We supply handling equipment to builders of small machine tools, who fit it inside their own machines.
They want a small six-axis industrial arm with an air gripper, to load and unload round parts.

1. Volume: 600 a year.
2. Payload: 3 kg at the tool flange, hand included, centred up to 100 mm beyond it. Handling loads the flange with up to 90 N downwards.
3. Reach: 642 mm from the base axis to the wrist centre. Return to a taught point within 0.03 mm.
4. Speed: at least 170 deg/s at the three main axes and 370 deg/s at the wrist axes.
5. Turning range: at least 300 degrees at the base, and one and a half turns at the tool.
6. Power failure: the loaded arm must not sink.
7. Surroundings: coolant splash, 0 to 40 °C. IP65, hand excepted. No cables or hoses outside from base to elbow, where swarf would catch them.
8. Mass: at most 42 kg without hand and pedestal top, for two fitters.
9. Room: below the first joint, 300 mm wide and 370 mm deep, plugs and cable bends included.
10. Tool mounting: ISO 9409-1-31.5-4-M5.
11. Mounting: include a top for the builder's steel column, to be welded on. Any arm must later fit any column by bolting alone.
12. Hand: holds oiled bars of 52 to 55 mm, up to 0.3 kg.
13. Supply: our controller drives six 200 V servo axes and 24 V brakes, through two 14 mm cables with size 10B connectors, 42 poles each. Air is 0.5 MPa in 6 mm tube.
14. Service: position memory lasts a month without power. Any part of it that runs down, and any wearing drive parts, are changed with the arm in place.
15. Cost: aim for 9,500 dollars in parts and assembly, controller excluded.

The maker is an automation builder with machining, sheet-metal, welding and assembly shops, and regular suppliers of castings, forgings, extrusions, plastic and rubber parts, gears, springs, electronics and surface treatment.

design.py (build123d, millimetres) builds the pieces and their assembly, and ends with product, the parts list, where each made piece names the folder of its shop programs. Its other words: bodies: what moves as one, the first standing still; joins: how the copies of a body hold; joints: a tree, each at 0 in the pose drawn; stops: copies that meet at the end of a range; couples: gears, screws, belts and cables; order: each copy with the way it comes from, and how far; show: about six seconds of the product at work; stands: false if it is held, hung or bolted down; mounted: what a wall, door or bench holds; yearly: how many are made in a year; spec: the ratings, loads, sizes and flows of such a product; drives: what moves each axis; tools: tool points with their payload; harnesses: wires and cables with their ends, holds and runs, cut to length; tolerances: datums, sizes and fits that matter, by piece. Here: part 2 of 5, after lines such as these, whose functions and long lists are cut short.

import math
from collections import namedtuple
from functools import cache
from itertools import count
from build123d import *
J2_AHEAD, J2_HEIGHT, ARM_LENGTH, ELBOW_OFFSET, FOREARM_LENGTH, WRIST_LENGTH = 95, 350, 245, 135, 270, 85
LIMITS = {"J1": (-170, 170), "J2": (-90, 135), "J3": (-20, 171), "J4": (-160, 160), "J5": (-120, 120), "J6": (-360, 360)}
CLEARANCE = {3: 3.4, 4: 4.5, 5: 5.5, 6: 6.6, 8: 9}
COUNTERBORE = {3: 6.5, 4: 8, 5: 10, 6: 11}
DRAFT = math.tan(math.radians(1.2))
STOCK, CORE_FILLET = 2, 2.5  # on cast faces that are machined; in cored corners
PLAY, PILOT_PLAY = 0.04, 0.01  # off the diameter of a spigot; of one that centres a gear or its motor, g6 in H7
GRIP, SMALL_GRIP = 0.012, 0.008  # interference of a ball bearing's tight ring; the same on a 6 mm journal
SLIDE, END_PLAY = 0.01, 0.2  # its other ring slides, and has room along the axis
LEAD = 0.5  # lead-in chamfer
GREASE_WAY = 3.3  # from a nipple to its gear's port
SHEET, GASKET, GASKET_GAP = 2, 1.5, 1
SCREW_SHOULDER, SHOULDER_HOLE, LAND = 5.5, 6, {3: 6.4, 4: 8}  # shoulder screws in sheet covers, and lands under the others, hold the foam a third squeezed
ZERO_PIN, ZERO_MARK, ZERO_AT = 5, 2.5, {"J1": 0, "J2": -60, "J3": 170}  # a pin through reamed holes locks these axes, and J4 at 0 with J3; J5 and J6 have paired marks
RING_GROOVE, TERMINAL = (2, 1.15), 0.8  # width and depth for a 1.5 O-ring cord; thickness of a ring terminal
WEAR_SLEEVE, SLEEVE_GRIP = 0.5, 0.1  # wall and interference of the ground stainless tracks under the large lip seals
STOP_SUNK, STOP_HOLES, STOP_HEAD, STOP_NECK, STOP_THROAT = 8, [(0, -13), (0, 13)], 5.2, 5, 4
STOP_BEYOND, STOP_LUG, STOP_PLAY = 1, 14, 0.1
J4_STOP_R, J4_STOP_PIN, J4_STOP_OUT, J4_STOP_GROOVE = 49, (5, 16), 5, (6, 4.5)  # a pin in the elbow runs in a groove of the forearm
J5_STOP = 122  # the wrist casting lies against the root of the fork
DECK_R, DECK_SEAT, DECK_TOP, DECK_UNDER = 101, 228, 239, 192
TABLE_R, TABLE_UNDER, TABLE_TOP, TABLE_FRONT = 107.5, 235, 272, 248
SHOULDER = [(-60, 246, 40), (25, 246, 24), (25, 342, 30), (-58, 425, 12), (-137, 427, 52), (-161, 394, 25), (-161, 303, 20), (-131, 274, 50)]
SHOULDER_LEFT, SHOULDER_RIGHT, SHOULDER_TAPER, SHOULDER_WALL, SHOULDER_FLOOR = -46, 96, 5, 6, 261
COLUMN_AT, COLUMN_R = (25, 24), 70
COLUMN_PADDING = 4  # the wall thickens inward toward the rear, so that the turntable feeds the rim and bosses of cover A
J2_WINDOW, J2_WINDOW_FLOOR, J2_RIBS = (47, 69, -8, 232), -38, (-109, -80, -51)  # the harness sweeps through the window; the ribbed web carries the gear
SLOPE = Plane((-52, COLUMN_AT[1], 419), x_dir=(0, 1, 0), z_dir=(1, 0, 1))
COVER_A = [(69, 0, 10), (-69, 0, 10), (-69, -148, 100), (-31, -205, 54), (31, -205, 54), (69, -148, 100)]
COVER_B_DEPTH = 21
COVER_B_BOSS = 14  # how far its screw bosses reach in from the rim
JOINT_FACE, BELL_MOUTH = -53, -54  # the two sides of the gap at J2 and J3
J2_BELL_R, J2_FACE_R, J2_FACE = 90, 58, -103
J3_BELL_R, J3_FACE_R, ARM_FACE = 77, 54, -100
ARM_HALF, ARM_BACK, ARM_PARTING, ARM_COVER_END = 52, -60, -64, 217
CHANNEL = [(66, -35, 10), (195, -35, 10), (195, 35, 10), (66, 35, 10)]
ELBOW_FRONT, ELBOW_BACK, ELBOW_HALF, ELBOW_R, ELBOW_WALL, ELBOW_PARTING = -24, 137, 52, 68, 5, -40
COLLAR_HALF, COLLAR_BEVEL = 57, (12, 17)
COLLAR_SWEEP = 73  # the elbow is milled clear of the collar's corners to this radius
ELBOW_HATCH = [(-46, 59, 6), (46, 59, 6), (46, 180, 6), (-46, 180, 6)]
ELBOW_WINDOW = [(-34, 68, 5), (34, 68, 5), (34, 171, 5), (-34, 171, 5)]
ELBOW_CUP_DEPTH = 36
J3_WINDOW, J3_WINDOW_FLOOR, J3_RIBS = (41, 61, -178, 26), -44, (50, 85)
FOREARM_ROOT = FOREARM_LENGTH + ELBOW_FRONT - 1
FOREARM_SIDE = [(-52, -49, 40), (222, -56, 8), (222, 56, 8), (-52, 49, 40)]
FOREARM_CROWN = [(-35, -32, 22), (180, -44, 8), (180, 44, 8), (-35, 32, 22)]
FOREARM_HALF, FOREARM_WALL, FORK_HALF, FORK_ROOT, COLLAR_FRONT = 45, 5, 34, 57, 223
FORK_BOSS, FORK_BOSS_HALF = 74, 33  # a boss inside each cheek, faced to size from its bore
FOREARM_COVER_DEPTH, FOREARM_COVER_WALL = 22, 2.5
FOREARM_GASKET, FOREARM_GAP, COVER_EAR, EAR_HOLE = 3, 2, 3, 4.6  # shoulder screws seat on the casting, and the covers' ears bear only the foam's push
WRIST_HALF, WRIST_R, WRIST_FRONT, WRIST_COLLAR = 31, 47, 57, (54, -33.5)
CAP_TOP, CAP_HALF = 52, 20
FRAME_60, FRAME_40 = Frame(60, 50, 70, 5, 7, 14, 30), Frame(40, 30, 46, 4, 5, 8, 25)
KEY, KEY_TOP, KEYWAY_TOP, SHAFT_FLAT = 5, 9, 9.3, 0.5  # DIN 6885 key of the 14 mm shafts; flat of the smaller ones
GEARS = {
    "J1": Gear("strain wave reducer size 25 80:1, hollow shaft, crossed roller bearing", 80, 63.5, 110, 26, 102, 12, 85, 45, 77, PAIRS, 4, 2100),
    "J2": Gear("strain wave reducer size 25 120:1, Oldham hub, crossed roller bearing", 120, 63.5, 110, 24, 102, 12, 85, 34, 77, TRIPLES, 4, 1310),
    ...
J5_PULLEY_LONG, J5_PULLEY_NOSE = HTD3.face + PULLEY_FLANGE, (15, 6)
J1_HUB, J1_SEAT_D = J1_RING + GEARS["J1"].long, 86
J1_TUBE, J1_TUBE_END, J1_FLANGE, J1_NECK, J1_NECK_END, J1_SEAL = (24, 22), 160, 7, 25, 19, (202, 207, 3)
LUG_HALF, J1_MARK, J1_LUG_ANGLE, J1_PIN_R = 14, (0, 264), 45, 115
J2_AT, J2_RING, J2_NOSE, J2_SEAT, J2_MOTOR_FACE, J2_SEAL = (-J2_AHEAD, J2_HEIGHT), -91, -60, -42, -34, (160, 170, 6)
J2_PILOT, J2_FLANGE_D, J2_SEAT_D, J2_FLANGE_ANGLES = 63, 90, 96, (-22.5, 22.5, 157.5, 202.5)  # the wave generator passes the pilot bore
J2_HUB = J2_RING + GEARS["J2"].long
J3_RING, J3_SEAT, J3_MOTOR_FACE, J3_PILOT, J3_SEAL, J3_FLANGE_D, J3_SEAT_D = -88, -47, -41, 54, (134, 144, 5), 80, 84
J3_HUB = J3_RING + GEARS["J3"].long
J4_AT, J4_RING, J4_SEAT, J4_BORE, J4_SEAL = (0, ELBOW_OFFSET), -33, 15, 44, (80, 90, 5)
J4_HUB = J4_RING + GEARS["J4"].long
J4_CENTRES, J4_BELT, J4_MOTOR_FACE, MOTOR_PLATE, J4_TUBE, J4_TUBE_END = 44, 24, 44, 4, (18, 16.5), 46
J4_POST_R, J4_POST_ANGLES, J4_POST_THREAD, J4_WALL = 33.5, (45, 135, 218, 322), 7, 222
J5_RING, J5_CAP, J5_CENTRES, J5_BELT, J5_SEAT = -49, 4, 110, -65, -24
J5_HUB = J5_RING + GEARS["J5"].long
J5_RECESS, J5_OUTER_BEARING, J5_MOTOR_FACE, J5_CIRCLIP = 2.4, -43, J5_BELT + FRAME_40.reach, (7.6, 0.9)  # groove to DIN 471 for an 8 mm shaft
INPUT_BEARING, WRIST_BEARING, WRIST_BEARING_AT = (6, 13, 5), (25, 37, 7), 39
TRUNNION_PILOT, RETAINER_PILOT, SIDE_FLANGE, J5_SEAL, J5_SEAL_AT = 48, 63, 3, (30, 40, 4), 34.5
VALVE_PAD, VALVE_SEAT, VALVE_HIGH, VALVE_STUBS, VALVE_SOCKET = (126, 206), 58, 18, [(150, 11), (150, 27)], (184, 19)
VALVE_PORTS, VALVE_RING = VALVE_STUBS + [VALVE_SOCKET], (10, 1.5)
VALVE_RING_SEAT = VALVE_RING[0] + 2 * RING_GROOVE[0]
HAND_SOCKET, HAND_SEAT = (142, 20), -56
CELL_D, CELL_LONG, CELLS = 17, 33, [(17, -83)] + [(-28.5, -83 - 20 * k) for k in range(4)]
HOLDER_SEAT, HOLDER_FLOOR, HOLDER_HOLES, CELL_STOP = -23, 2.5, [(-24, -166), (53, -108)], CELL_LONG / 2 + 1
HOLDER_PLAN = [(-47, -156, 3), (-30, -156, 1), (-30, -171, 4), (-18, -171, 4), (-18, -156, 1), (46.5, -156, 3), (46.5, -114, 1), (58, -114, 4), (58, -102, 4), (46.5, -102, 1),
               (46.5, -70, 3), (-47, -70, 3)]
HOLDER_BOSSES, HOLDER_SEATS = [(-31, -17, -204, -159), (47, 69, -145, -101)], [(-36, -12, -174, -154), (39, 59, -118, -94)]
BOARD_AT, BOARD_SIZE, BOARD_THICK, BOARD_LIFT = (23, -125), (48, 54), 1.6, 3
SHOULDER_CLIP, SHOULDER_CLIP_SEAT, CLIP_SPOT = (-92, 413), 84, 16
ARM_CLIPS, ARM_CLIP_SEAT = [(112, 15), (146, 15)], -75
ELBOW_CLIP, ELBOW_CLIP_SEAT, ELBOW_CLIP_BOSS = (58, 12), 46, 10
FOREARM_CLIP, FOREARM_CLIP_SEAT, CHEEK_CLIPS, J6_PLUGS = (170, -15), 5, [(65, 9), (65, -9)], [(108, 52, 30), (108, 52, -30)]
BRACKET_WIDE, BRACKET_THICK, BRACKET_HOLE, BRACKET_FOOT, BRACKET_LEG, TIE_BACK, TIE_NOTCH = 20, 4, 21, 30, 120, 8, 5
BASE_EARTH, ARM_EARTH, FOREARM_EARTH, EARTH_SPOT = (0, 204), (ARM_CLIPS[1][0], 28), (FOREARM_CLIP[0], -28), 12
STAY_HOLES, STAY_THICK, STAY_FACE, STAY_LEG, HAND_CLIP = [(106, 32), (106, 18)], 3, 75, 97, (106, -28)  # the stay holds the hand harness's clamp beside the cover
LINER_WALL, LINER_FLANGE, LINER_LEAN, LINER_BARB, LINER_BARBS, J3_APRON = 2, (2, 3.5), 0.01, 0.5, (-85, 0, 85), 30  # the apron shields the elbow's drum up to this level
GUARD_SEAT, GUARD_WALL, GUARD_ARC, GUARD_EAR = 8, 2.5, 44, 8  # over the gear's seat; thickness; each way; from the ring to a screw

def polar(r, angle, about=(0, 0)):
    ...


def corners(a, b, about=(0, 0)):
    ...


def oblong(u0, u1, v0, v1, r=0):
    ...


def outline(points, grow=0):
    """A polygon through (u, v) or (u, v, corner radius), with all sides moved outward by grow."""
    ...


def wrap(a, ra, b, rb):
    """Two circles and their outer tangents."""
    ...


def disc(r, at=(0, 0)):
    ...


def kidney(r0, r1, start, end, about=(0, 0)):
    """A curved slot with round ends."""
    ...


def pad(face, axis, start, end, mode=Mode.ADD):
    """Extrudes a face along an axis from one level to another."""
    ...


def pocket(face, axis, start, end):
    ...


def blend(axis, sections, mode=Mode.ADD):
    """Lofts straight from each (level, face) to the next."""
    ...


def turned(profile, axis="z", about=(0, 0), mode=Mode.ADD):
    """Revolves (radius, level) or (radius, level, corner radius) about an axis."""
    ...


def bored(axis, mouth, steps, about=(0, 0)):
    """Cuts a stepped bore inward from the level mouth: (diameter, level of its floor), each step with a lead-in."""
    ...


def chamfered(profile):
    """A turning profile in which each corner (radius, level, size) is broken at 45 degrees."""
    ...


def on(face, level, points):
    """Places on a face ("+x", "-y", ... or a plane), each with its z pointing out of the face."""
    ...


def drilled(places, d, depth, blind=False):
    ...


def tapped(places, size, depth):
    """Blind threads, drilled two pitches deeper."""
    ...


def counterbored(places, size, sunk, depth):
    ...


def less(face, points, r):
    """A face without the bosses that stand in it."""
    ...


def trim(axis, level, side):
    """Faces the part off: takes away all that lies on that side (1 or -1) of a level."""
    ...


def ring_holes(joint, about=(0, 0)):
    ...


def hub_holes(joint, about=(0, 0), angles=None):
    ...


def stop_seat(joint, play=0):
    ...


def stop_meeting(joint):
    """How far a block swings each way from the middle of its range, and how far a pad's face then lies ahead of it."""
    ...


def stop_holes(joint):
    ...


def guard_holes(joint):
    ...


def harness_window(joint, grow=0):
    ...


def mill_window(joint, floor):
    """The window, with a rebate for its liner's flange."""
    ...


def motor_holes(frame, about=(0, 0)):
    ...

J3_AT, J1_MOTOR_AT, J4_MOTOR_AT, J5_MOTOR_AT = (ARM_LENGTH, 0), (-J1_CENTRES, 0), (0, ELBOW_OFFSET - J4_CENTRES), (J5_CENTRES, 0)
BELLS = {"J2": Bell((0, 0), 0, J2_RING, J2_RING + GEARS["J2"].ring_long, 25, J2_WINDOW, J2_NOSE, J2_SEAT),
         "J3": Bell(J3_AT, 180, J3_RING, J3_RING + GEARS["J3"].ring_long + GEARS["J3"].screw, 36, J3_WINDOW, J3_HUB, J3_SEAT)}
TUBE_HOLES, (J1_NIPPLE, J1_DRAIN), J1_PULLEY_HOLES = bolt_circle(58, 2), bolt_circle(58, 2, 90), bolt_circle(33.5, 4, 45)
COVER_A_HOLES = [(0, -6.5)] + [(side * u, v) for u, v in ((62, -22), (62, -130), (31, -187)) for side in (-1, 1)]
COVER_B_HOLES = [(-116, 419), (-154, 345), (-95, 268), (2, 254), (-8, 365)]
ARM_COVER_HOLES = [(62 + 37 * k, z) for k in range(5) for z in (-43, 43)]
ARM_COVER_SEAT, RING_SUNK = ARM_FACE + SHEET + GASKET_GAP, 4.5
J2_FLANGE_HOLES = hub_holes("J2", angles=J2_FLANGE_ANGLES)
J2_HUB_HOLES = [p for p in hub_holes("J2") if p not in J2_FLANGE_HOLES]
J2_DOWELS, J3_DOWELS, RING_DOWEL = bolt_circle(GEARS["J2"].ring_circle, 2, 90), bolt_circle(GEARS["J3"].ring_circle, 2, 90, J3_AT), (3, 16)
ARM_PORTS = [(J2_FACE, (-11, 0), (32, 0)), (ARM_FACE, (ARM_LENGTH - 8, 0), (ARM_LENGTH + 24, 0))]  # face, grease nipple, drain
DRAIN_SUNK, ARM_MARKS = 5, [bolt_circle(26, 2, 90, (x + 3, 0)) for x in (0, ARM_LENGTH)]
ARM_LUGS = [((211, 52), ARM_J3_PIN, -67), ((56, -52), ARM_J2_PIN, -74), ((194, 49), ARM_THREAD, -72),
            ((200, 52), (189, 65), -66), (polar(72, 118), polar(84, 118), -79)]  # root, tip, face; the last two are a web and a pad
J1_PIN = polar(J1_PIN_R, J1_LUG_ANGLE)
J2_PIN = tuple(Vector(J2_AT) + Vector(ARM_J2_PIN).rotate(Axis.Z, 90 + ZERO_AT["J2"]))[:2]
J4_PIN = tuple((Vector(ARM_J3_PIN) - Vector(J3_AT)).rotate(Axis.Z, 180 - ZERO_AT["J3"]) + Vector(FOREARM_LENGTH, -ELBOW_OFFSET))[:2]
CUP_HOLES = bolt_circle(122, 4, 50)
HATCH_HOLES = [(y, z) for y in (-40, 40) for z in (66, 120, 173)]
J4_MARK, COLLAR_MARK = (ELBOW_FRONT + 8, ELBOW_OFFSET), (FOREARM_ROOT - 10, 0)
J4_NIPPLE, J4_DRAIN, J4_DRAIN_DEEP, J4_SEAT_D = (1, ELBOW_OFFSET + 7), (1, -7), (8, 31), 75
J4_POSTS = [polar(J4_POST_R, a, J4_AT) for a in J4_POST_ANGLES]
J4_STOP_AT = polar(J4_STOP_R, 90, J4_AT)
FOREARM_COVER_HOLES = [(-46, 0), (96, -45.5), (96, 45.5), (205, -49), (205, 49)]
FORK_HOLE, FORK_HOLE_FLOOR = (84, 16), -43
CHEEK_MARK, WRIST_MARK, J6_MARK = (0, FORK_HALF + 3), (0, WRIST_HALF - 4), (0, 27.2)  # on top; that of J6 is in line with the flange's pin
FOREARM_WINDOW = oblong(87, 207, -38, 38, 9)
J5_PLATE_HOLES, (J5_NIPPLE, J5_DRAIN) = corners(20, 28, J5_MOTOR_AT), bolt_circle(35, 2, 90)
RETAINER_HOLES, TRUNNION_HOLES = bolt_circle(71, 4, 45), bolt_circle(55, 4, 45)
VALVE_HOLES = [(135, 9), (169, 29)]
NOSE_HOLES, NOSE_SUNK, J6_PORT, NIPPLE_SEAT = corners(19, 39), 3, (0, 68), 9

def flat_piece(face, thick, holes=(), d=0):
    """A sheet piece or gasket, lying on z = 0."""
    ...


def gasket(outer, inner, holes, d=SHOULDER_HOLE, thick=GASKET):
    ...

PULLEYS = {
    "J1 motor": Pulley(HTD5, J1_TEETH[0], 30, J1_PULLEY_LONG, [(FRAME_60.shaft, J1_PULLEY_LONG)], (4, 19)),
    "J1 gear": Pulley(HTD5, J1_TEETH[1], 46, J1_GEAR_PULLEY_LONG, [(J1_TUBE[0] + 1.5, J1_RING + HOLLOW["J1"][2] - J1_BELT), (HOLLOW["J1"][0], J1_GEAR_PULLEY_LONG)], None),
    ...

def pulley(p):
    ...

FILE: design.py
def make_j5_gear_pulley():
    return pulley(PULLEYS["J5 gear"])


# ---------------------------------------------------------------- Shoulder
def column_plan(grow=0):
    (x, y), r = COLUMN_AT, COLUMN_R
    return outline([(-54, y - r), (x + r, y - r, r), (x + r, y + r, r), (-54, y + r)], grow)


def shoulder_side(grow):
    """The side outline as cast, with stock on the slope."""
    (ax, az, ar), (bx, bz, br) = SHOULDER[2:4]
    return outline([*SHOULDER[:2], (ax, az + 4, ar), (bx + 4, bz, br), *SHOULDER[4:]], grow)


def joint_lip(seal, end):
    """The cast stub that carries the wear sleeve for a bell's seal."""
    r = seal[0] / 2 + STOCK
    return [(r + 0.3, JOINT_FACE - STOCK), (r, end - STOCK), (0, end - STOCK)]


def turn_joint_lip(seal, end, r, about):
    lip = seal[0] / 2 - WEAR_SLEEVE
    turned([(0, end), (lip - LEAD, end), (lip, end + LEAD), (lip, JOINT_FACE), (r + 1, JOINT_FACE), (r + 1, end - 5), (0, end - 5)], "y", about, Mode.SUBTRACT)


@cache
def shoulder_body():
    with BuildPart() as body:
        right, under = SHOULDER_RIGHT + STOCK, TABLE_UNDER - STOCK
        blend("y", [(SHOULDER_LEFT, shoulder_side(SHOULDER_TAPER)), (right, shoulder_side(0))])
        pad(column_plan(), "z", TABLE_FRONT - 2, 422)
        turned([(0, SHOULDER_LEFT), (J2_BELL_R - 2, SHOULDER_LEFT), (78, -36, 25), (66, -8), (0, -8)], "y", J2_AT)
        split(bisect_by=SLOPE.offset(STOCK), keep=Keep.BOTTOM)
        turned([(0, SHOULDER_LEFT), (J2_BELL_R, SHOULDER_LEFT), (J2_BELL_R - 0.2, JOINT_FACE - STOCK), *joint_lip(J2_SEAL, J2_NOSE)], "y", J2_AT)
        turned([(0, SHOULDER_LEFT), (8.5, SHOULDER_LEFT), (7, JOINT_FACE + 1), (0, JOINT_FACE + 1)], "y", J2_PIN)
        with BuildPart():  # turntable, with the J1 stop lug and the zeroing lug
            turned([(0, under), (TABLE_R, under), (TABLE_R, TABLE_TOP, 2), (0, TABLE_TOP)])
            pocket(outline([(-120, TABLE_FRONT), (-52, TABLE_FRONT), (-4, TABLE_TOP + 2), (-120, TABLE_TOP + 2)]), "y", -120, 120)
            pocket(outline(oblong(-120, 120, TABLE_FRONT - 4, 300)), "y", right, 120)
            pad(outline([(100, under), (124, under), (124, TABLE_TOP - 2, 10), (100, TABLE_TOP - 2)]), "y", -LUG_HALF, LUG_HALF)
            swing, face = stop_meeting("J1")
            for side in (-1, 1):  # the pads pass under the lug's shoulders, and meet its toe
                notch = Rot(0, 0, side * (180 - swing)) * outline(oblong(100, 130, -face, face))
                pocket(less(notch, [(0, 0)], TABLE_R), "z", under, TABLE_FRONT - 2)
            pad(Rot(0, 0, J1_LUG_ANGLE) * outline([(100, -12), (122, -5, 2), (122, 5, 2), (100, 12)]), "z", TABLE_FRONT - 2, TABLE_TOP - 3)
    return body.part


def cover_a_opening():
    return less(outline(COVER_A, -8), COVER_A_HOLES, 7)


@cache
def shoulder_room():
    with BuildPart() as room:
        left, floor = SHOULDER_LEFT + SHOULDER_WALL + 1, SHOULDER_FLOOR + STOCK
        side = [SHOULDER[0], (*SHOULDER[1][:2], 10), *SHOULDER[2:]]
        blend("y", [(left, outline(side, SHOULDER_TAPER - SHOULDER_WALL)), (SHOULDER_RIGHT + 8, outline(side, -SHOULDER_WALL - 0.5))])
        pad(Pos(-COLUMN_PADDING, 0) * column_plan(-SHOULDER_WALL - 2), "z", floor - 5, 410)
        turned([(0, left), (70, left), (60, left + 16), (0, left + 16)], "y", J2_AT)
        split(bisect_by=SLOPE.offset(-10), keep=Keep.BOTTOM)
        pad(cover_a_opening(), SLOPE, -10.5, 8)
        trim("z", floor, -1)
        for at in COVER_A_HOLES:  # bosses keep the threads blind
            pocket(disc(6, at), SLOPE, -12, -9)
        for at in COVER_B_HOLES:
            pocket(disc(7, at), "y", SHOULDER_RIGHT - COVER_B_BOSS, SHOULDER_RIGHT + 10)
        pocket(wrap(SHOULDER_CLIP, 5.5, (SHOULDER_CLIP[0], 424), 7), "y", SHOULDER_CLIP_SEAT - 12, SHOULDER_CLIP_SEAT + STOCK)
        for boss in HOLDER_BOSSES:
            pocket(outline(oblong(*boss, 3)), SLOPE, HOLDER_SEAT - 9, HOLDER_SEAT + STOCK)
        pocket(stop_seat("J2"), "y", left - 1, left + 3)
        for x in J2_RIBS:
            top = J2_HEIGHT - math.sqrt((J2_SEAT_D / 2 + 1) ** 2 - (abs(x + J2_AHEAD) - 4) ** 2)
            pocket(outline([(left - 1, floor - 1), (left + 45, floor - 1), (left + 18, top, 5), (left - 1, top)]), "x", x - 4, x + 4)
        pad(harness_window("J2", -STOCK), "y", J2_NOSE - 4, left + 1)
        turned([(0, left + 1), (22, left + 1), (22, J2_HUB - STOCK), (40, J2_HUB - STOCK), (40, J2_NOSE - 3), (74, J2_NOSE - 3), (74, J2_NOSE - 8), (0, J2_NOSE - 8)], "y", J2_AT)
        turned([(0, floor + 1), (22, floor + 1), (22, J1_HUB - STOCK), (40, J1_HUB - STOCK), (40, DECK_TOP), (100, DECK_TOP), (100, TABLE_UNDER - 8), (0, TABLE_UNDER - 8)])
        pad(kidney(53, 95, -82, 70), "z", DECK_TOP - 1, floor - 8)
    return room.part


J1_SEAL_SEAT, J1_RECESS = (J1_SEAL[1], TABLE_UNDER + J1_SEAL[2]), (J1_SEAL[0] + 2, DECK_TOP + 2)  # the seal is pressed home against the step between them
J1_STEPS = [(GEARS["J1"].hub_d, J1_HUB), (FRAME_60.pilot, SHOULDER_FLOOR)]
J2_STEPS = [(GEARS["J2"].hub_d, J2_HUB), (J2_PILOT, J2_SEAT)]


def make_shoulder():
    with BuildPart() as part:
        add(shoulder_body())
        add(shoulder_room(), mode=Mode.SUBTRACT)
        trim("z", TABLE_UNDER, -1)
        pocket(outline(oblong(-200, 70, TABLE_FRONT - 4, 450)), "y", SHOULDER_RIGHT, 120)
        pocket(outline(oblong(SHOULDER_LEFT - COLUMN_AT[1], 80, -205, 40)), SLOPE, 0, 10)
        bored("z", TABLE_UNDER, [J1_SEAL_SEAT])
        pocket(disc(J1_RECESS[0] / 2), "z", TABLE_UNDER, J1_RECESS[1])
        bored("z", J1_RECESS[1], J1_STEPS)
        pocket(disc(J1_SEAT_D / 2), "z", SHOULDER_FLOOR, SHOULDER_FLOOR + 6)
        drilled(on("-z", J1_HUB, hub_holes("J1")), CLEARANCE[4], SHOULDER_FLOOR - J1_HUB)
        drilled(on("-z", J1_HUB, TUBE_HOLES), 4, SHOULDER_FLOOR - J1_HUB)
        drilled(on("-z", J1_HUB, [J1_NIPPLE, J1_DRAIN]), GREASE_WAY, SHOULDER_FLOOR - J1_HUB)
        drilled(on("-z", TABLE_UNDER, [J1_PIN]), ZERO_PIN, TABLE_TOP - TABLE_UNDER)
        turn_joint_lip(J2_SEAL, J2_NOSE, J2_BELL_R, J2_AT)
        bored("y", J2_NOSE, J2_STEPS, J2_AT)
        pocket(disc(J2_SEAT_D / 2, J2_AT), "y", J2_SEAT, J2_SEAT + 6)
        drilled(on("-y", J2_HUB, hub_holes("J2", J2_AT)), CLEARANCE[4], J2_SEAT - J2_HUB)
        mill_window("J2", J2_WINDOW_FLOOR)
        pocket(stop_seat("J2"), "y", J2_NOSE, J2_NOSE + STOP_SUNK)
        tapped(on("-y", J2_NOSE + STOP_SUNK, stop_holes("J2")), 5, 11)
        drilled(on("-y", JOINT_FACE + 1, [J2_PIN]), ZERO_PIN, 9, blind=True)
        drilled(on("-y", -TABLE_R, [J1_MARK]), 3, 3, blind=True)
        tapped(on(SLOPE, 0, COVER_A_HOLES), 4, 7.2)
        tapped(on("+y", SHOULDER_RIGHT, COVER_B_HOLES), 4, 8)
        drilled(on("+y", SHOULDER_RIGHT, [(SHOULDER_CLIP[0], SHOULDER_CLIP[1] - 2)]), CLIP_SPOT, SHOULDER_RIGHT - SHOULDER_CLIP_SEAT)
        tapped(on("+y", SHOULDER_CLIP_SEAT, [SHOULDER_CLIP]), 4, 8)
        for seat in HOLDER_SEATS:
            pocket(outline(oblong(*seat, 5.5)), SLOPE, HOLDER_SEAT, HOLDER_SEAT + 4)
        drilled(on(SLOPE, HOLDER_SEAT, HOLDER_HOLES), 4, 9)
    return part.part


def motor_flange_profile(outside, thick, spigot, long):
    fit, pilot, r = (spigot - PILOT_PLAY) / 2, FRAME_60.pilot / 2, outside / 2
    return chamfered([(pilot, -long), (fit, -long, 0.3), (fit, 0), (r, 0, LEAD), (r, thick, LEAD), (pilot, thick, LEAD)])


J2_FLANGE_THICK = J2_MOTOR_FACE - J2_SEAT
J2_FLANGE_PROFILE = motor_flange_profile(J2_FLANGE_D, J2_FLANGE_THICK, J2_PILOT, 6)


def make_j2_motor_flange():
    """Four screws free it with the motor and the wave generator; the other eight go on holding the gear."""
    with BuildPart() as part:
        turned(J2_FLANGE_PROFILE)
        for holes, d in ((J2_HUB_HOLES, COUNTERBORE[4]), (J2_FLANGE_HOLES, CLEARANCE[4]), (motor_holes(FRAME_60), 5)):
            drilled(on("+z", J2_FLANGE_THICK, holes), d, J2_FLANGE_THICK)
    return part.part


def make_shoulder_cover_a():
    return flat_piece(outline(COVER_A), SHEET, COVER_A_HOLES, SHOULDER_HOLE)


def make_cover_a_gasket():
    return gasket(outline(COVER_A), outline(COVER_A, -8), COVER_A_HOLES)


def dished_casting(section, rim, depth, edge, holes, wall=4):
    """A cover that rises along +y from its rim, with a rounded edge and a boss at each screw."""
    lean, low, top = 0.035 * (depth + STOCK), rim - GASKET_GAP - STOCK, rim + depth
    with BuildPart() as part:
        blend("y", [(low, section(0)), (top, section(-lean))])
        fillet(part.edges().group_by(Axis.Y)[-1], edge)
        with BuildPart(mode=Mode.SUBTRACT) as room:
            blend("y", [(low, section(-wall - 1)), (top - wall, section(-wall - 1 - lean))])
            fillet(room.edges().group_by(Axis.Y)[-1], 3)
            for at in holes:
                blend("y", [(low, disc(5.5, at)), (top, disc(6.8, at))], Mode.SUBTRACT)
    return part.part


def dished_cover(casting, rim, depth, holes):
    with BuildPart() as part:
        add(casting)
        trim("y", rim, -1)
        for at in holes:
            pad(disc(LAND[4] / 2, at), "y", rim - GASKET_GAP, rim)
        counterbored(on("+y", rim + depth, holes), 4, COVER_SUNK, depth + GASKET_GAP)
    return part.part


COVER_B_RIM, CUP_RIM, COVER_SUNK = SHOULDER_RIGHT + GASKET_GAP, ELBOW_HALF + GASKET_GAP, 8


def cover_b_casting():
    return dished_casting(lambda grow: outline(SHOULDER, grow), COVER_B_RIM, COVER_B_DEPTH, 6, COVER_B_HOLES)


def make_shoulder_cover_b():
    return dished_cover(cover_b_casting(), COVER_B_RIM, COVER_B_DEPTH, COVER_B_HOLES)


def make_cover_b_gasket():
    return gasket(outline(SHOULDER), outline(SHOULDER, -6), COVER_B_HOLES, LAND[4] + 0.4)


def board_holes():
    return corners(BOARD_SIZE[0] / 2 - 4.5, BOARD_SIZE[1] / 2 - 4.5)


def cell_fingers():
    """Each cell snaps in between three fingers: one at its middle, and one near each end on the other side."""
    return [Pos(u + along, v, 0) * Rot(0, 0, turn) for u, v in CELLS for along, turn in ((-10.5, 0), (0, 180), (10.5, 0))]


def finger_window():
    """The steel that forms the underside of a finger's barb, through the floor."""
    r, mid = CELL_D / 2, HOLDER_FLOOR + CELL_D / 2
    with BuildPart() as part:
        pad(outline([(r - 4, 0), (r + 0.35, 0), (r + 0.05, mid + 2.2), (r - 0.75, mid + 3.9), (r - 3.6, mid + 3.9)]), "x", -6, 6)
        pad(outline([(-5.4, 0), (5.4, 0), (4.4, 20), (-4.4, 20)]), "y", 0, 12, Mode.INTERSECT)
    return part.part


def make_battery_holder():
    r, mid, window = CELL_D / 2, HOLDER_FLOOR + CELL_D / 2, finger_window()
    with BuildPart() as finger:
        pad(outline([(r + 0.35, 0), (r + 2.1, 0), (r + 1.3, mid + 6), (r + 0.3, mid + 6), (r - 0.75, mid + 3.9), (r + 0.05, mid + 2.2)]), "x", -6, 6)
        pad(outline([(-4, 0), (4, 0), (3.6, 20), (-3.6, 20)]), "y", 0, 12, Mode.INTERSECT)
    with BuildPart() as part:
        blend("z", [(0, outline(HOLDER_PLAN)), (HOLDER_FLOOR, outline(HOLDER_PLAN, -0.1))])
        with Locations(*cell_fingers()):
            add(window, mode=Mode.SUBTRACT)
            add(finger.part)
        for u, v in CELLS:  # a rib stops each end of a cell
            for x in (u - CELL_STOP, u + CELL_STOP):
                rib = oblong(x - 0.7, x + 0.7, v - 5, v + 5)
                blend("z", [(HOLDER_FLOOR, outline(rib)), (HOLDER_FLOOR + 5, outline(rib, -0.1))])
        with Locations(Pos(*BOARD_AT, HOLDER_FLOOR)), Locations(*board_holes()):
            Cone(3.1, 3, BOARD_LIFT, align=(Align.CENTER, Align.CENTER, Align.MIN))
        drilled([Pos(*BOARD_AT) * p for p in on("+z", HOLDER_FLOOR + BOARD_LIFT, board_holes())], 1.7, HOLDER_FLOOR + BOARD_LIFT)
        drilled(on("+z", HOLDER_FLOOR, HOLDER_HOLES), CLEARANCE[4], HOLDER_FLOOR)
    return part.part


def make_battery_board():
    wide, high = BOARD_SIZE
    return flat_piece(outline(oblong(-wide / 2, wide / 2, -high / 2, high / 2)), BOARD_THICK, board_holes(), 2.5)


# ---------------------------------------------------------------- Upper arm
@cache
def arm_body():
    with BuildPart() as body:
        bar = oblong(0, ARM_LENGTH, -ARM_HALF, ARM_HALF)
        blend("y", [(ARM_FACE - 1, outline(bar, -0.8)), (ARM_PARTING, outline(bar)), (ARM_BACK, outline(bar, -4))])
        for x, r, face_r, face, knee in ((0, J2_BELL_R, J2_FACE_R, J2_FACE, -73), (ARM_LENGTH, J3_BELL_R, J3_FACE_R, ARM_FACE, -76)):
            turned([(0, face - STOCK), (face_r - STOCK, face - STOCK), (r - 0.2, knee, 16), (r, ARM_PARTING), (r - 0.3, BELL_MOUTH + STOCK), (0, BELL_MOUTH + STOCK)], "y", (x, 0))
        for root, tip, face in ARM_LUGS:
            blend("y", [(face, wrap(root, 11, tip, 6)), (ARM_PARTING, wrap(root, 12, tip, 7)), (BELL_MOUTH - 2, wrap(root, 11.7, tip, 6.7))])
    return body.part


def stop_lug(joint, side, inner):
    """The lug in a bell that the stop block's pad meets at one end of the range; the middle of the range lies along +x."""
    swing, face = stop_meeting(joint)
    return Rot(0, 0, side * swing) * outline(oblong(inner, J2_BELL_R, *sorted((side * face, side * (face + STOP_LUG))), 2))


@cache
def arm_room():
    with BuildPart() as room:
        blend("y", [(ARM_FACE - 8, outline(CHANNEL, 0.3)), (ARM_BACK - 6, outline(CHANNEL, -0.7))])
        fillet(room.edges().group_by(Axis.Y)[-1], CORE_FILLET)
        for x, z in ARM_CLIPS:
            blend("y", [(y, wrap((x, z), r, (x, ARM_HALF), r)) for y, r in ((ARM_CLIP_SEAT - STOCK, 5.7), (ARM_BACK, 6.3))], Mode.SUBTRACT)
        for joint, x, seat, floor_r, r, knee in (("J2", 0, J2_RING, 69, 82.5, -71), ("J3", ARM_LENGTH, J3_RING, 62, 69.5, -74)):
            pilot = GEARS[joint].ring_d / 2 - STOCK
            turned([(0, seat + STOCK), (pilot - 0.2, seat + STOCK), (pilot, seat + 5), (floor_r, seat + 5, 6), (r - 0.3, knee, 10), (r + 0.5, BELL_MOUTH + 8), (0, BELL_MOUTH + 8)], "y", (x, 0))
            for side in (-1, 1):
                place, top = (Rot(0, 0, 180), J2_NOSE - 2) if joint == "J2" else (Pos(x, 0), J3_HUB - 2)
                pocket(place * stop_lug(joint, side, pilot + 2 * STOCK), "y", seat, top)
            for at in guard_holes(joint):
                pocket(less(disc(6.5, at), [(x, 0)], pilot + STOCK + 3), "y", seat, seat + GUARD_SEAT + STOCK)
    return room.part


def arm_cover_face(grow=0):
    return less(outline(oblong(44, ARM_COVER_END - 0.5, 1 - ARM_HALF, ARM_HALF - 1, 2), grow), [(0, 0)], J2_FACE_R + 2 - grow)


def arm_cover_seat():
    return (less(outline(oblong(45, ARM_COVER_END, -70, 70)), [(0, 0)], J2_FACE_R + 1) + kidney(J2_FACE_R + 1, J2_FACE_R + 21, -60, 60)).face()

def make_upper_arm():
    with BuildPart() as part:
        add(arm_body())
        add(arm_room(), mode=Mode.SUBTRACT)
        trim("y", BELL_MOUTH, 1)
        trim("y", J2_FACE, -1)
        pocket(outline(oblong(150, 320, -70, 70)), "y", J2_FACE, ARM_FACE)
        pocket(arm_cover_seat(), "y", J2_FACE, ARM_COVER_SEAT)
        for joint, at, seal, seat in (("J2", (0, 0), J2_SEAL, J2_RING), ("J3", J3_AT, J3_SEAL, J3_RING)):
            bored("y", BELL_MOUTH, [(seal[1], BELL_MOUTH - seal[2])], at)
            bored("y", seat + 5, [(GEARS[joint].ring_d, seat)], at)
            drilled(on("+y", seat + GUARD_SEAT + 4, guard_holes(joint)), CLIP_SPOT, 4)
            tapped(on("+y", seat + GUARD_SEAT, guard_holes(joint)), 4, 7)
        counterbored(on("-y", J2_FACE, ring_holes("J2")), 4, RING_SUNK, J2_RING - J2_FACE)
        drilled(on("-y", J2_FACE, J2_DOWELS), RING_DOWEL[0], J2_RING - J2_FACE)
        drilled(on("-y", ARM_FACE, J3_DOWELS), RING_DOWEL[0], J3_RING - ARM_FACE)
        tapped(on("+y", J3_RING, ring_holes("J3", J3_AT)), 3, 6.5)
        for (face, nipple, drain), marks in zip(ARM_PORTS, ARM_MARKS):
            drilled(on("-y", face, [nipple, drain]), 6, 12)
            drilled(on("-y", face, [drain]), COUNTERBORE[6], DRAIN_SUNK)
            drilled(on("-y", face, marks), 2.5, 4, blind=True)
        tapped(on("-y", ARM_COVER_SEAT, ARM_COVER_HOLES), 4, 8.5)
        drilled(on("-y", ARM_CLIP_SEAT - 4, ARM_CLIPS), CLIP_SPOT, 4)
        drilled(on("-y", ARM_CLIP_SEAT - 4, [ARM_EARTH]), EARTH_SPOT, 4)
        tapped(on("-y", ARM_CLIP_SEAT, ARM_CLIPS + [ARM_EARTH]), 4, 8.5)
        for (_, tip, face), d in zip(ARM_LUGS, (ZERO_PIN, ZERO_PIN, 6)):
            drilled(on("+y", BELL_MOUTH, [tip]), d, BELL_MOUTH - face)
    return part.part


def make_arm_cover():
    return flat_piece(arm_cover_face(), SHEET, ARM_COVER_HOLES, SHOULDER_HOLE)


def make_arm_gasket():
    return gasket(arm_cover_face(), outline(CHANNEL), ARM_COVER_HOLES)


def ring_guard(joint):
    """A fence round the gear's ring, where the harness passes from the window into the channel. Its ears lie on z = 0."""
    bell, r = BELLS[joint], GEARS[joint].ring_d / 2
    high, back = bell.rim + 1 - bell.ring - GUARD_SEAT, r + 0.4 + GUARD_WALL
    with BuildPart() as part:
        blend("z", [(z, kidney(r + 0.4 - lean, back + 0.2 + lean, -GUARD_ARC, GUARD_ARC)) for z, lean in ((0, 0.2), (high + 1, 0))])
        turned([(0, 0), (back + 0.2, 0), (back, high, 2), (0, high)], mode=Mode.INTERSECT)
        for angle in (-bell.ears, bell.ears):
            at = polar(r + GUARD_EAR, angle)
            pad(less(wrap(polar(r, angle), 5, at, 5), [(0, 0)], r + 1), "z", 0, ON_SHEET)
            drilled(on("+z", ON_SHEET, [at]), SHOULDER_HOLE, ON_SHEET)
    return part.part


def make_j2_ring_guard():
    return ring_guard("J2")


def make_j3_ring_guard():
    return ring_guard("J3")


def round_window(joint, section, outer):
    """Revolves sections (distance into the metal, height) along a window's inner wall and ends, and along its outer wall. Its middle lies on +x."""
    r0, r1, start, end = BELLS[joint].window
    mid, half, swing = (r0 + r1) / 2, (r1 - r0) / 2, (end - start) / 2
    with BuildPart() as part:
        for at, turn, r, side, arc, points in (((0, 0), -swing, r0, -1, 2 * swing, section), (polar(mid, swing), swing, half, 1, 180, section),
                                               (polar(mid, -swing), 180 - swing, half, 1, 180, section), ((0, 0), -swing, r1, 1, 2 * swing, outer)):
            face = Plane.XZ * outline([(r + side * d, *rest) for d, *rest in points])
            revolve(Pos(*at) * Rot(0, 0, turn) * face, Axis((*at, 0), (0, 0, 1)), arc)
    return part.part


def liner_levels(joint):
    """Heights of the barbs, of the liner, and of its outer wall."""
    bell = BELLS[joint]
    barb = bell.seat - bell.nose
    return barb + 0.1, barb + 3, J3_APRON - bell.nose if joint == "J3" else barb + 3


def liner_face(high):
    """Where the face on which the harness slides lies at a height."""
    return -0.1 - LINER_WALL - LINER_LEAN * high


def barb_windows(joint):
    """The steel that forms the barbs' undersides, through the flange."""
    r, barb = BELLS[joint].window[0], liner_levels(joint)[0]
    with BuildPart() as part:
        for angle in LINER_BARBS:
            blend("z", [(z, kidney(r - 3.5 - lean, r + 0.35 + lean, angle - 8, angle + 8)) for z, lean in ((0, 0.2), (barb, 0))])
    return part.part


def window_liner(joint):
    """Snaps into a harness window from the arm's side: the flange, on z = 0, lies in the rebate, and three barbs catch behind the web."""
    (r0, r1, start, end), (barb, high, apron), (wide, deep) = BELLS[joint].window, liner_levels(joint), LINER_FLANGE
    section = lambda top: [(wide - 0.2, 0), (wide - 0.25, deep), (liner_face(deep) + LINER_WALL, deep), (liner_face(top) + LINER_WALL, top),
                           (liner_face(top), top, 1.5), (liner_face(0), 0, deep)]
    wall, windows = round_window(joint, section(high), section(apron)), barb_windows(joint)
    with BuildPart() as part:
        add(wall)
        for angle in LINER_BARBS:
            hook = outline([(r0 + 0.6, barb), (r0 - LINER_BARB, barb), (r0 - LINER_BARB, barb + 0.4), (r0 + 0.6, high)])
            revolve(Rot(0, 0, angle - 7) * (Plane.XZ * hook), Axis.Z, 14)
        add(windows, mode=Mode.SUBTRACT)
        for side in (-1, 1) * (apron > high):
            pocket(outline([(0, high), (-8 * side, apron), (0, apron)]), Plane.YZ.rotated((0, 0, side * (end - start) / 2)), r1 - 5, r1)
    return part.part


def make_j2_window_liner():
    return window_liner("J2")


def make_j3_window_liner():
    return window_liner("J3")


# ---------------------------------------------------------------- Elbow
ELBOW_TOP, ELBOW_LAND = ELBOW_OFFSET + COLLAR_HALF, 80
ELBOW_SIDE = [(ELBOW_FRONT - 15, -20), (44, -48), (ELBOW_BACK + 2 * STOCK, 46, 22), (ELBOW_BACK + 2 * STOCK, ELBOW_TOP + 1, 16), (ELBOW_FRONT - 15, ELBOW_TOP + 1)]


def elbow_bevels(inset=0):
    wide, high = COLLAR_BEVEL
    for side in (-1, 1):
        edge, wall = side * (ELBOW_HALF + wide + 1), side * (ELBOW_HALF + 1)
        pocket(outline([(wall, ELBOW_TOP - high, 20), (wall, ELBOW_TOP - 2 * high), (edge, ELBOW_TOP - 2 * high), (edge, ELBOW_TOP + high),
                        (edge - side * 3 * wide, ELBOW_TOP + high)], inset), "x", -60, 160)


@cache
def elbow_body():
    with BuildPart() as body:
        half = ELBOW_HALF
        blend("y", [(y, outline(ELBOW_SIDE, grow)) for y, grow in ((-half, -7), (6 - half, -0.2), (ELBOW_PARTING, 0), (half - 5, -1.8), (half - 0.5, -7))])
        elbow_bevels()
        for face, low, high in ((ELBOW_FRONT - 2 * STOCK, ELBOW_LAND, 220), (ELBOW_FRONT + 0.5, -80, ELBOW_LAND)):
            pocket(outline([(-60, -60), (face + 20 * DRAFT, -60), (face, ELBOW_PARTING), (face + 100 * DRAFT, 60), (-60, 60)]), "z", low, high)
        turned([(0, half + STOCK), (ELBOW_R, half + STOCK), (ELBOW_R + 1.7, -28, 12), (J3_BELL_R, ELBOW_PARTING), (J3_BELL_R - 0.3, JOINT_FACE - STOCK), *joint_lip(J3_SEAL, J3_HUB)], "y")
    return body.part


@cache
def elbow_room():
    with BuildPart() as room:
        left, r = J3_SEAT + STOCK, ELBOW_R - ELBOW_WALL - 1
        blend("y", [(y, outline(ELBOW_SIDE, grow - ELBOW_WALL)) for y, grow in ((left, -2), (left + 3, -0.3), (ELBOW_HALF - 9, -2), (ELBOW_HALF - 6, -5))])
        elbow_bevels(ELBOW_WALL)
        trim("x", ELBOW_FRONT + 8, -1)
        trim("x", ELBOW_BACK - 12, 1)
        pocket(outline(oblong(-60, 1, ELBOW_LAND + 6, 220, 8)), "y", -60, 60)
        turned([(0, -2), (41, -2), (41, 0), (37, J4_SEAT + STOCK, 3), (0, J4_SEAT + STOCK)], "x", J4_AT, Mode.SUBTRACT)
        pad(disc(r), "y", left, ELBOW_HALF + 8)
        pad(outline(ELBOW_WINDOW), "x", ELBOW_BACK - 13, ELBOW_BACK + 10)
        for at in CUP_HOLES:
            pocket(disc(6.5, at), "y", ELBOW_HALF - 13, ELBOW_HALF + 10)
        pocket(wrap(ELBOW_CLIP, ELBOW_CLIP_BOSS / 2, (ELBOW_R, ELBOW_CLIP[1]), ELBOW_CLIP_BOSS / 2 - 1), "y", ELBOW_CLIP_SEAT - 12, ELBOW_CLIP_SEAT + STOCK)
        for angle in J3_RIBS:
            pocket(wrap(polar(48, angle), 3.5, polar(110, angle), 3.5), "y", left - 1, left + 14)
        pocket(stop_seat("J3", -2), "y", left - 1, left + 3)
        pocket(disc(4.5, J4_NIPPLE), "y", 30, ELBOW_HALF)
        pocket(disc(4.5, J4_DRAIN), "z", ELBOW_OFFSET + 30, ELBOW_TOP)
        pad(harness_window("J3", -STOCK), "y", J3_HUB - 4, left + 1)
        turned([(0, left + 1), (24, left + 1), (24, J3_HUB - 3), (r, J3_HUB - 3), (r, J3_HUB - 8), (0, J3_HUB - 8)], "y")
        turned([(0, J4_SEAT + 4), (19.5, J4_SEAT + 4), (19.5, J4_HUB - STOCK), (27.5, J4_HUB - STOCK), (27.5, -8), (39.5, -8), (39.5, ELBOW_FRONT - 10), (0, ELBOW_FRONT - 10)], "x", J4_AT)
    return room.part


J4_STEPS = [(J4_SEAL[1], ELBOW_FRONT + J4_SEAL[2]), (84, -6), (GEARS["J4"].hub_d, J4_HUB), (J4_BORE, J4_SEAT)]


def make_elbow():
    with BuildPart() as part:
        add(elbow_body())
        add(elbow_room(), mode=Mode.SUBTRACT)
        trim("y", ELBOW_HALF, 1)
        trim("x", ELBOW_BACK, 1)
        pocket(outline(oblong(-60, 60, ELBOW_LAND - 1, 220)), "x", ELBOW_FRONT - 8, ELBOW_FRONT)
        pocket(disc(COLLAR_SWEEP, J4_AT), "x", ELBOW_FRONT - 10, ELBOW_FRONT)
        turn_joint_lip(J3_SEAL, J3_HUB, J3_BELL_R, (0, 0))
        bored("y", J3_HUB, [(J3_PILOT, J3_SEAT)])
        pocket(disc(J3_SEAT_D / 2), "y", J3_SEAT, J3_SEAT + 6)
        drilled(on("-y", J3_HUB, hub_holes("J3")), CLEARANCE[3], J3_SEAT - J3_HUB)
        drilled(on("-y", J3_HUB, motor_holes(FRAME_60)), 5, J3_SEAT - J3_HUB)
        bored("x", ELBOW_FRONT, J4_STEPS, J4_AT)
        pocket(disc(J4_SEAT_D / 2, J4_AT), "x", J4_SEAT, J4_SEAT + 6)
        drilled(on("-x", J4_HUB, hub_holes("J4", J4_AT)), CLEARANCE[3], J4_SEAT - J4_HUB)
        tapped(on("+x", J4_SEAT, J4_POSTS), 3, J4_POST_THREAD)
        drilled(on("-x", ELBOW_FRONT, [J4_STOP_AT]), J4_STOP_PIN[0], J4_STOP_PIN[1] - J4_STOP_OUT + 1, blind=True)
        mill_window("J3", J3_WINDOW_FLOOR)
        pocket(stop_seat("J3"), "y", J3_HUB, J3_HUB + STOP_SUNK)
        drilled(on("-y", J3_HUB + STOP_SUNK, stop_holes("J3")), 5, 10)
        tapped(on("+x", ELBOW_BACK, HATCH_HOLES), 4, 8.5)
        tapped(on("+y", ELBOW_HALF, CUP_HOLES), 4, 8)
        drilled(on("+y", ELBOW_HALF, [(ELBOW_CLIP[0] - 3, ELBOW_CLIP[1])]), CLIP_SPOT, ELBOW_HALF - ELBOW_CLIP_SEAT)
        tapped(on("+y", ELBOW_CLIP_SEAT, [ELBOW_CLIP]), 4, 8)
        drilled(on("+y", ELBOW_HALF, [J4_NIPPLE]), NIPPLE_SEAT, 1)
        drilled(on("+y", ELBOW_HALF, [J4_NIPPLE]), 4, 7)
        drilled(on("+y", ELBOW_HALF, [J4_NIPPLE]), GREASE_WAY, 25)
        for d, deep in zip((4, GREASE_WAY), J4_DRAIN_DEEP):
            drilled(on("+z", ELBOW_TOP + 1, [J4_DRAIN]), d, deep)
        drilled(on("-y", -ELBOW_HALF, [J4_MARK]), ZERO_MARK, 3, blind=True)
    return part.part


def elbow_cup_casting():
    return dished_casting(lambda grow: disc(ELBOW_R + grow), CUP_RIM, ELBOW_CUP_DEPTH, 8, CUP_HOLES)


def make_elbow_motor_cover():
    return dished_cover(elbow_cup_casting(), CUP_RIM, ELBOW_CUP_DEPTH, CUP_HOLES)


def make_elbow_motor_gasket():
    return gasket(disc(ELBOW_R), disc(ELBOW_R - 5), CUP_HOLES, LAND[4] + 0.4)


def make_elbow_rear_cover():
    return flat_piece(outline(ELBOW_HATCH), SHEET, HATCH_HOLES, SHOULDER_HOLE)


def make_elbow_rear_gasket():
    return gasket(outline(ELBOW_HATCH), outline(ELBOW_WINDOW), HATCH_HOLES)


def j3_flange_profile():
    """The spigot centres the gear's hub in the elbow, and the recess the motor."""
    return motor_flange_profile(J3_FLANGE_D, J3_MOTOR_FACE - J3_SEAT, J3_PILOT, J3_SEAT - J3_HUB + 1.5)


def make_j3_motor_flange():
    with BuildPart() as part:
        thick = J3_MOTOR_FACE - J3_SEAT
        turned(j3_flange_profile())
        drilled(on("+z", thick, hub_holes("J3")), COUNTERBORE[3], thick)
        drilled(on("+z", thick, motor_holes(FRAME_60)), CLEARANCE[5], thick)
    return part.part


# ---------------------------------------------------------------- Forearm
def collar():
    """The eight-sided section at J4."""
    (wide, high), half = COLLAR_BEVEL, ELBOW_HALF
    right = [(half - wide, -COLLAR_HALF, 6), (half, high - COLLAR_HALF, 6), (half + 2.5, 0, 200), (half, COLLAR_HALF - high, 6), (half - wide, COLLAR_HALF, 6)]
    return outline([(0, -COLLAR_HALF - 1), *right, (0, COLLAR_HALF + 1), *[(-y, z, r) for y, z, r in right[::-1]]])


def fork_gap(grow=0):
    """The room in which the wrist swings."""
    return outline([(-70, -70), (FORK_ROOT + 41, -70), (FORK_ROOT, 0, 12), (FORK_ROOT + 41, 70), (-70, 70)], grow)


def cap_relief(grow=0):
    """The recess in the fork's root on which the wrist's cap lands."""
    return Rot(0, 0, -J5_STOP) * outline(oblong(-60, -29, 35, CAP_TOP, 3), grow)


def fork_room():
    """The fork as cored, with stock on its bosses."""
    with BuildPart() as room:
        pad(fork_gap(), "y", -FORK_HALF, FORK_HALF)
        pad(cap_relief(), "y", -CAP_HALF - 3, CAP_HALF + 3)
        for side in (-1, 1):
            cheek, top = side * FORK_HALF, side * (FORK_BOSS_HALF - STOCK)
            turned([(0, cheek), (FORK_BOSS / 2 + 1, cheek), (FORK_BOSS / 2 - STOCK, top), (0, top)], "y", mode=Mode.SUBTRACT)
    return room.part


@cache
def forearm_body():
    with BuildPart() as body:
        side, half = [(x + 12 * (x > 0), z, r) for x, z, r in FOREARM_SIDE], FOREARM_HALF + STOCK
        blend("y", [(-half, outline(side)), (0, outline(side, 1)), (half, outline(side))])
        trim("x", COLLAR_FRONT + 2, 1)
        pad(collar(), "x", COLLAR_FRONT - 1, FOREARM_ROOT + 2 * STOCK)
        pocket(outline([(FOREARM_ROOT + STOCK, -60), (270, -60), (270, 60), (FOREARM_ROOT + STOCK, 60), (FOREARM_ROOT + STOCK + 60 * DRAFT, 0)]), "z", -70, 70)
        for (x0, x1), level in (((HAND_CLIP[0] - BRACKET_WIDE / 2, VALVE_PAD[1]), VALVE_SEAT + STOCK), ((HAND_SOCKET[0] - 12, HAND_SOCKET[0] + 12), HAND_SEAT - STOCK)):
            seat = oblong(x0, x1, *sorted((level, 0.6 * level)))
            blend("y", [(-8, outline(seat, -8)), (0, outline(seat, 0.4)), (37, outline(seat, -0.4)), (44, outline(seat, -8))])
        lug = lambda grow: wrap((J4_PIN[0], -48), 13 + grow, J4_PIN, 7 + grow)
        blend("y", [(-10, lug(0)), (0, lug(0.3)), (10, lug(0))])
        turned([(0, -54), (30, -54), (12, -59, 10), (8.5, -69), (0, -69)], "z", (J4_PIN[0], 0))  # the lug's root flares into the underside
    return body.part


@cache
def forearm_room():
    with BuildPart() as room:
        half = FOREARM_HALF - 7
        pad(outline(FOREARM_SIDE, -FOREARM_WALL), "y", -half, half)
        pocket(fork_gap(FOREARM_WALL), "y", -60, 60)
        fillet(room.edges().filter_by(Plane.XZ), CORE_FILLET)
        pocket(cap_relief(FOREARM_WALL), "y", -CAP_HALF - 8, CAP_HALF + 8)
        for at in FOREARM_COVER_HOLES[1:]:
            pocket(disc(5.5, at), "y", -half, half)
        for at in VALVE_HOLES + STAY_HOLES:  # bosses keep the threads blind
            pocket(disc(5, at), "z", VALVE_SEAT - 13, VALVE_SEAT)
        pocket(wrap(FOREARM_CLIP, 5.5, (FOREARM_CLIP[0], -60), 4), "y", -half, FOREARM_CLIP_SEAT + STOCK)
        pad(outline(FOREARM_WINDOW), "y", half - 1, FOREARM_HALF + 8)
        pad(outline(oblong(J5_CENTRES - 23, J5_CENTRES + 33, -22, 22, 3)), "y", -FOREARM_HALF - 8, 1 - half)
        turned([(0, 210), (30, 210), (22, J4_WALL), (0, J4_WALL)], "x")
    return room.part


J4_RING_SEAT = FOREARM_LENGTH + J4_RING
J5_STEPS = [(GEARS["J5"].ring_d, J5_RING + GEARS["J5"].ring_long), (WRIST_COLLAR[0] + 2, STOCK + 1 - FORK_BOSS_HALF)]


def j4_stop_arc():
    swing = LIMITS["J4"][1] + STOP_BEYOND / 2
    return 90 - swing, 90 + swing


def make_forearm():
    with BuildPart() as part:
        add(forearm_body())
        add(forearm_room(), mode=Mode.SUBTRACT)
        add(fork_room(), mode=Mode.SUBTRACT)
        pocket(disc(FORK_BOSS / 2 + STOCK), "y", -FORK_BOSS_HALF, FORK_BOSS_HALF)
        trim("x", FOREARM_ROOT, 1)
        for face, side in (("-y", -1), ("+y", 1)):
            pocket(outline(oblong(-70, COLLAR_FRONT, -70, 70)), "y", side * FOREARM_HALF, side * 60)
            tapped(on(face, side * FOREARM_HALF, FOREARM_COVER_HOLES), 3, 7)
        pocket(outline(oblong(90, 212, -12, 50)), "z", VALVE_SEAT, 70)
        pocket(outline(oblong(120, 165, -12, 50)), "z", -70, HAND_SEAT)
        bored("x", FOREARM_ROOT, [(GEARS["J4"].ring_d, J4_RING_SEAT), (J4_TUBE[0], J4_WALL + 2)])
        drilled(on("+x", J4_RING_SEAT, [(0, 0)]), J4_TUBE[1], 20)
        tapped(on("+x", J4_RING_SEAT, ring_holes("J4")), 3, 9.5)
        wide, deep = J4_STOP_GROOVE
        pocket(kidney(J4_STOP_R - wide / 2, J4_STOP_R + wide / 2, *j4_stop_arc()), "x", FOREARM_ROOT - deep, FOREARM_ROOT)
        bored("y", -FOREARM_HALF, J5_STEPS)
        bored("y", FOREARM_HALF, [(RETAINER_PILOT, FORK_BOSS_HALF - STOCK - 1)])
        drilled(on("-y", J5_STEPS[0][1], ring_holes("J5")), 3, 6)
        drilled(on("-y", -FOREARM_HALF, J5_PLATE_HOLES), 4, 8)
        tapped(on("+y", FOREARM_HALF, RETAINER_HOLES), 3, 7)
        tapped(on("+y", FOREARM_HALF, CHEEK_CLIPS), 4, 8)
        drilled(on("+y", FOREARM_CLIP_SEAT + 4, [FOREARM_CLIP]), CLIP_SPOT, 4)
        drilled(on("+y", FOREARM_CLIP_SEAT + 4, [FOREARM_EARTH]), EARTH_SPOT, 4)
        tapped(on("+y", FOREARM_CLIP_SEAT, [FOREARM_CLIP, FOREARM_EARTH]), 4, 8.5)
        drilled(on("+z", VALVE_SEAT, VALVE_PORTS), VALVE_RING_SEAT, RING_GROOVE[1])
        drilled(on("+z", VALVE_SEAT, VALVE_PORTS), VALVE_RING[0] + 0.5, 12)
        tapped(on("+z", VALVE_SEAT, VALVE_HOLES), 3, 8)
        tapped(on("+z", VALVE_SEAT, STAY_HOLES), 4, 8)
        drilled(on("-z", HAND_SEAT, [HAND_SOCKET]), 12, 10)
        drilled(on("-z", HAND_SEAT, [FORK_HOLE]), 4, FORK_HOLE_FLOOR - HAND_SEAT)
        drilled(on("-y", -11, [J4_PIN]), ZERO_PIN, 22)
        drilled(on("-y", -ELBOW_HALF - 3, [COLLAR_MARK]), ZERO_MARK, 4, blind=True)
        drilled(on("+z", WRIST_R + 5, [CHEEK_MARK]), ZERO_MARK, 3, blind=True)
    return part.part


def forearm_cover_form(wall):
    """The cover's outside, or with a wall its inside; the rim lies on z = 0."""
    with BuildPart() as part:
        top = FOREARM_COVER_DEPTH - wall
        blend("z", [(0, outline(FOREARM_SIDE, -wall)), (5 - wall / 2, outline(FOREARM_SIDE, -wall - 0.15)),
                    (top - 0.8, outline(FOREARM_CROWN, 1 - wall / 2)), (top, outline(FOREARM_CROWN, -1.5 - wall / 2))])
        for x, y in FOREARM_COVER_HOLES:  # the front well is open
            well = lambda r: wrap((x, y), r + 0.8 * wall, (x - 12, y), r + 0.8 * wall) if x < 0 else disc(r + 0.8 * wall, (x, y))
            blend("z", [(-1 if wall else COVER_EAR, well(3.9)), (FOREARM_COVER_DEPTH + 1, well(4.4))], Mode.SUBTRACT)
    return part.part


def make_forearm_cover():
    with BuildPart() as part:
        add(forearm_cover_form(0))
        add(forearm_cover_form(FOREARM_COVER_WALL), mode=Mode.SUBTRACT)
        drilled(on("+z", COVER_EAR, FOREARM_COVER_HOLES), EAR_HOLE, COVER_EAR)
    return part.part


def make_forearm_gasket():
    return gasket(outline(FOREARM_SIDE), outline(FOREARM_SIDE, -5), FOREARM_COVER_HOLES, EAR_HOLE, FOREARM_GASKET)


STAY_TOE = STAY_FACE - STAY_HOLES[1][1] + 8
STAY_FOOT_HOLES, STAY_THREAD = [(STAY_FACE - y, 0) for _, y in STAY_HOLES], VALVE_SEAT + STAY_THICK - HAND_CLIP[1]


def make_hose_stay():
    """An angle about its heel."""
    with BuildPart() as part:
        half, t = BRACKET_WIDE / 2, STAY_THICK
        pad(outline([(STAY_TOE, 0), (STAY_TOE, t), (t, t, t), (t, STAY_LEG), (0, STAY_LEG), (0, 0, 2 * t)]), "y", -half, half)
        fillet(part.edges().filter_by(Axis.X).group_by(Axis.Z)[-1], 4)
        drilled(on("+z", t, STAY_FOOT_HOLES), CLEARANCE[4], t)
        drilled(on("-x", 0, [(0, STAY_THREAD)]), 4, t)
    return part.part


J5_KEY_WAY = (6, 2.5)  # a groove in the cap leads the key to the pulley's set screw


def j5_cap_profile():
    seat, fit, r, recess = (INPUT_BEARING[1] + SLIDE) / 2, (GEARS["J5"].hub_d - PILOT_PLAY) / 2, GEARS["J5"].ring_d / 2, J5_PULLEY_NOSE[0] / 2 + 1
    mouth, spigot = J5_RING - J5_OUTER_BEARING, END_PLAY - J5_RECESS
    floor = mouth + INPUT_BEARING[2]
    return chamfered([(seat, mouth, 0.3), (11.5, mouth, LEAD), (11.5, spigot), (fit, spigot, 0.3), (fit, 0), (r, 0), (r, J5_CAP, LEAD), (recess, J5_CAP, LEAD), (recess, 0.3),
                      (seat - 1, 0.3), (seat - 1, floor), (seat, floor)])


def make_j5_bearing_cap():
    with BuildPart() as part:
        turned(j5_cap_profile())
        drilled(on("+z", J5_CAP, ring_holes("J5")), CLEARANCE[3], J5_CAP)
        drilled(on("+z", J5_CAP, [J5_NIPPLE, J5_DRAIN]), 4, J5_CAP + J5_RECESS)
        wide, deep = J5_KEY_WAY
        pocket(outline(oblong(-40, 0, -wide / 2, wide / 2)), "z", J5_CAP - deep, J5_CAP)
    return part.part


J5_GENERATOR = (3, 11)  # on the input shaft, between a circlip and a collar
J5_GROOVE = (J5_CIRCLIP[0], J5_GENERATOR[0] - J5_CIRCLIP[1], J5_GENERATOR[0])


def j5_shaft_profile():
    """From the bearing in the wrist outward: journal, seat of the wave generator, collar, journal and pulley seat."""
    r, span, end = (INPUT_BEARING[0] + SMALL_GRIP) / 2, J5_HUB - J5_OUTER_BEARING, J5_HUB - J5_BELT
    slip, collar = (INPUT_BEARING[0] - SLIDE) / 2, J5_GENERATOR[1]
    return chamfered([(0, -4.5), (slip, -4.5, 0.3), (slip, END_PLAY), (4, END_PLAY, 0.3), (4, collar), (5.5, collar), (5.5, span - 0.5), (4, span - 0.5), (4, span), (r, span),
                      (r, span + 4.5), (slip, span + 5), (slip, end, LEAD), (0, end)])


def j5_shaft_flats():
    """Height over the axis, from, to."""
    screw = J5_HUB - J5_BELT - J5_PULLEY_LONG + PULLEYS["J5 gear"].set_screw[1]
    return [(4 - SHAFT_FLAT, -1.5, 10.5), (INPUT_BEARING[0] / 2 - SHAFT_FLAT, screw - 3, screw + 3)]
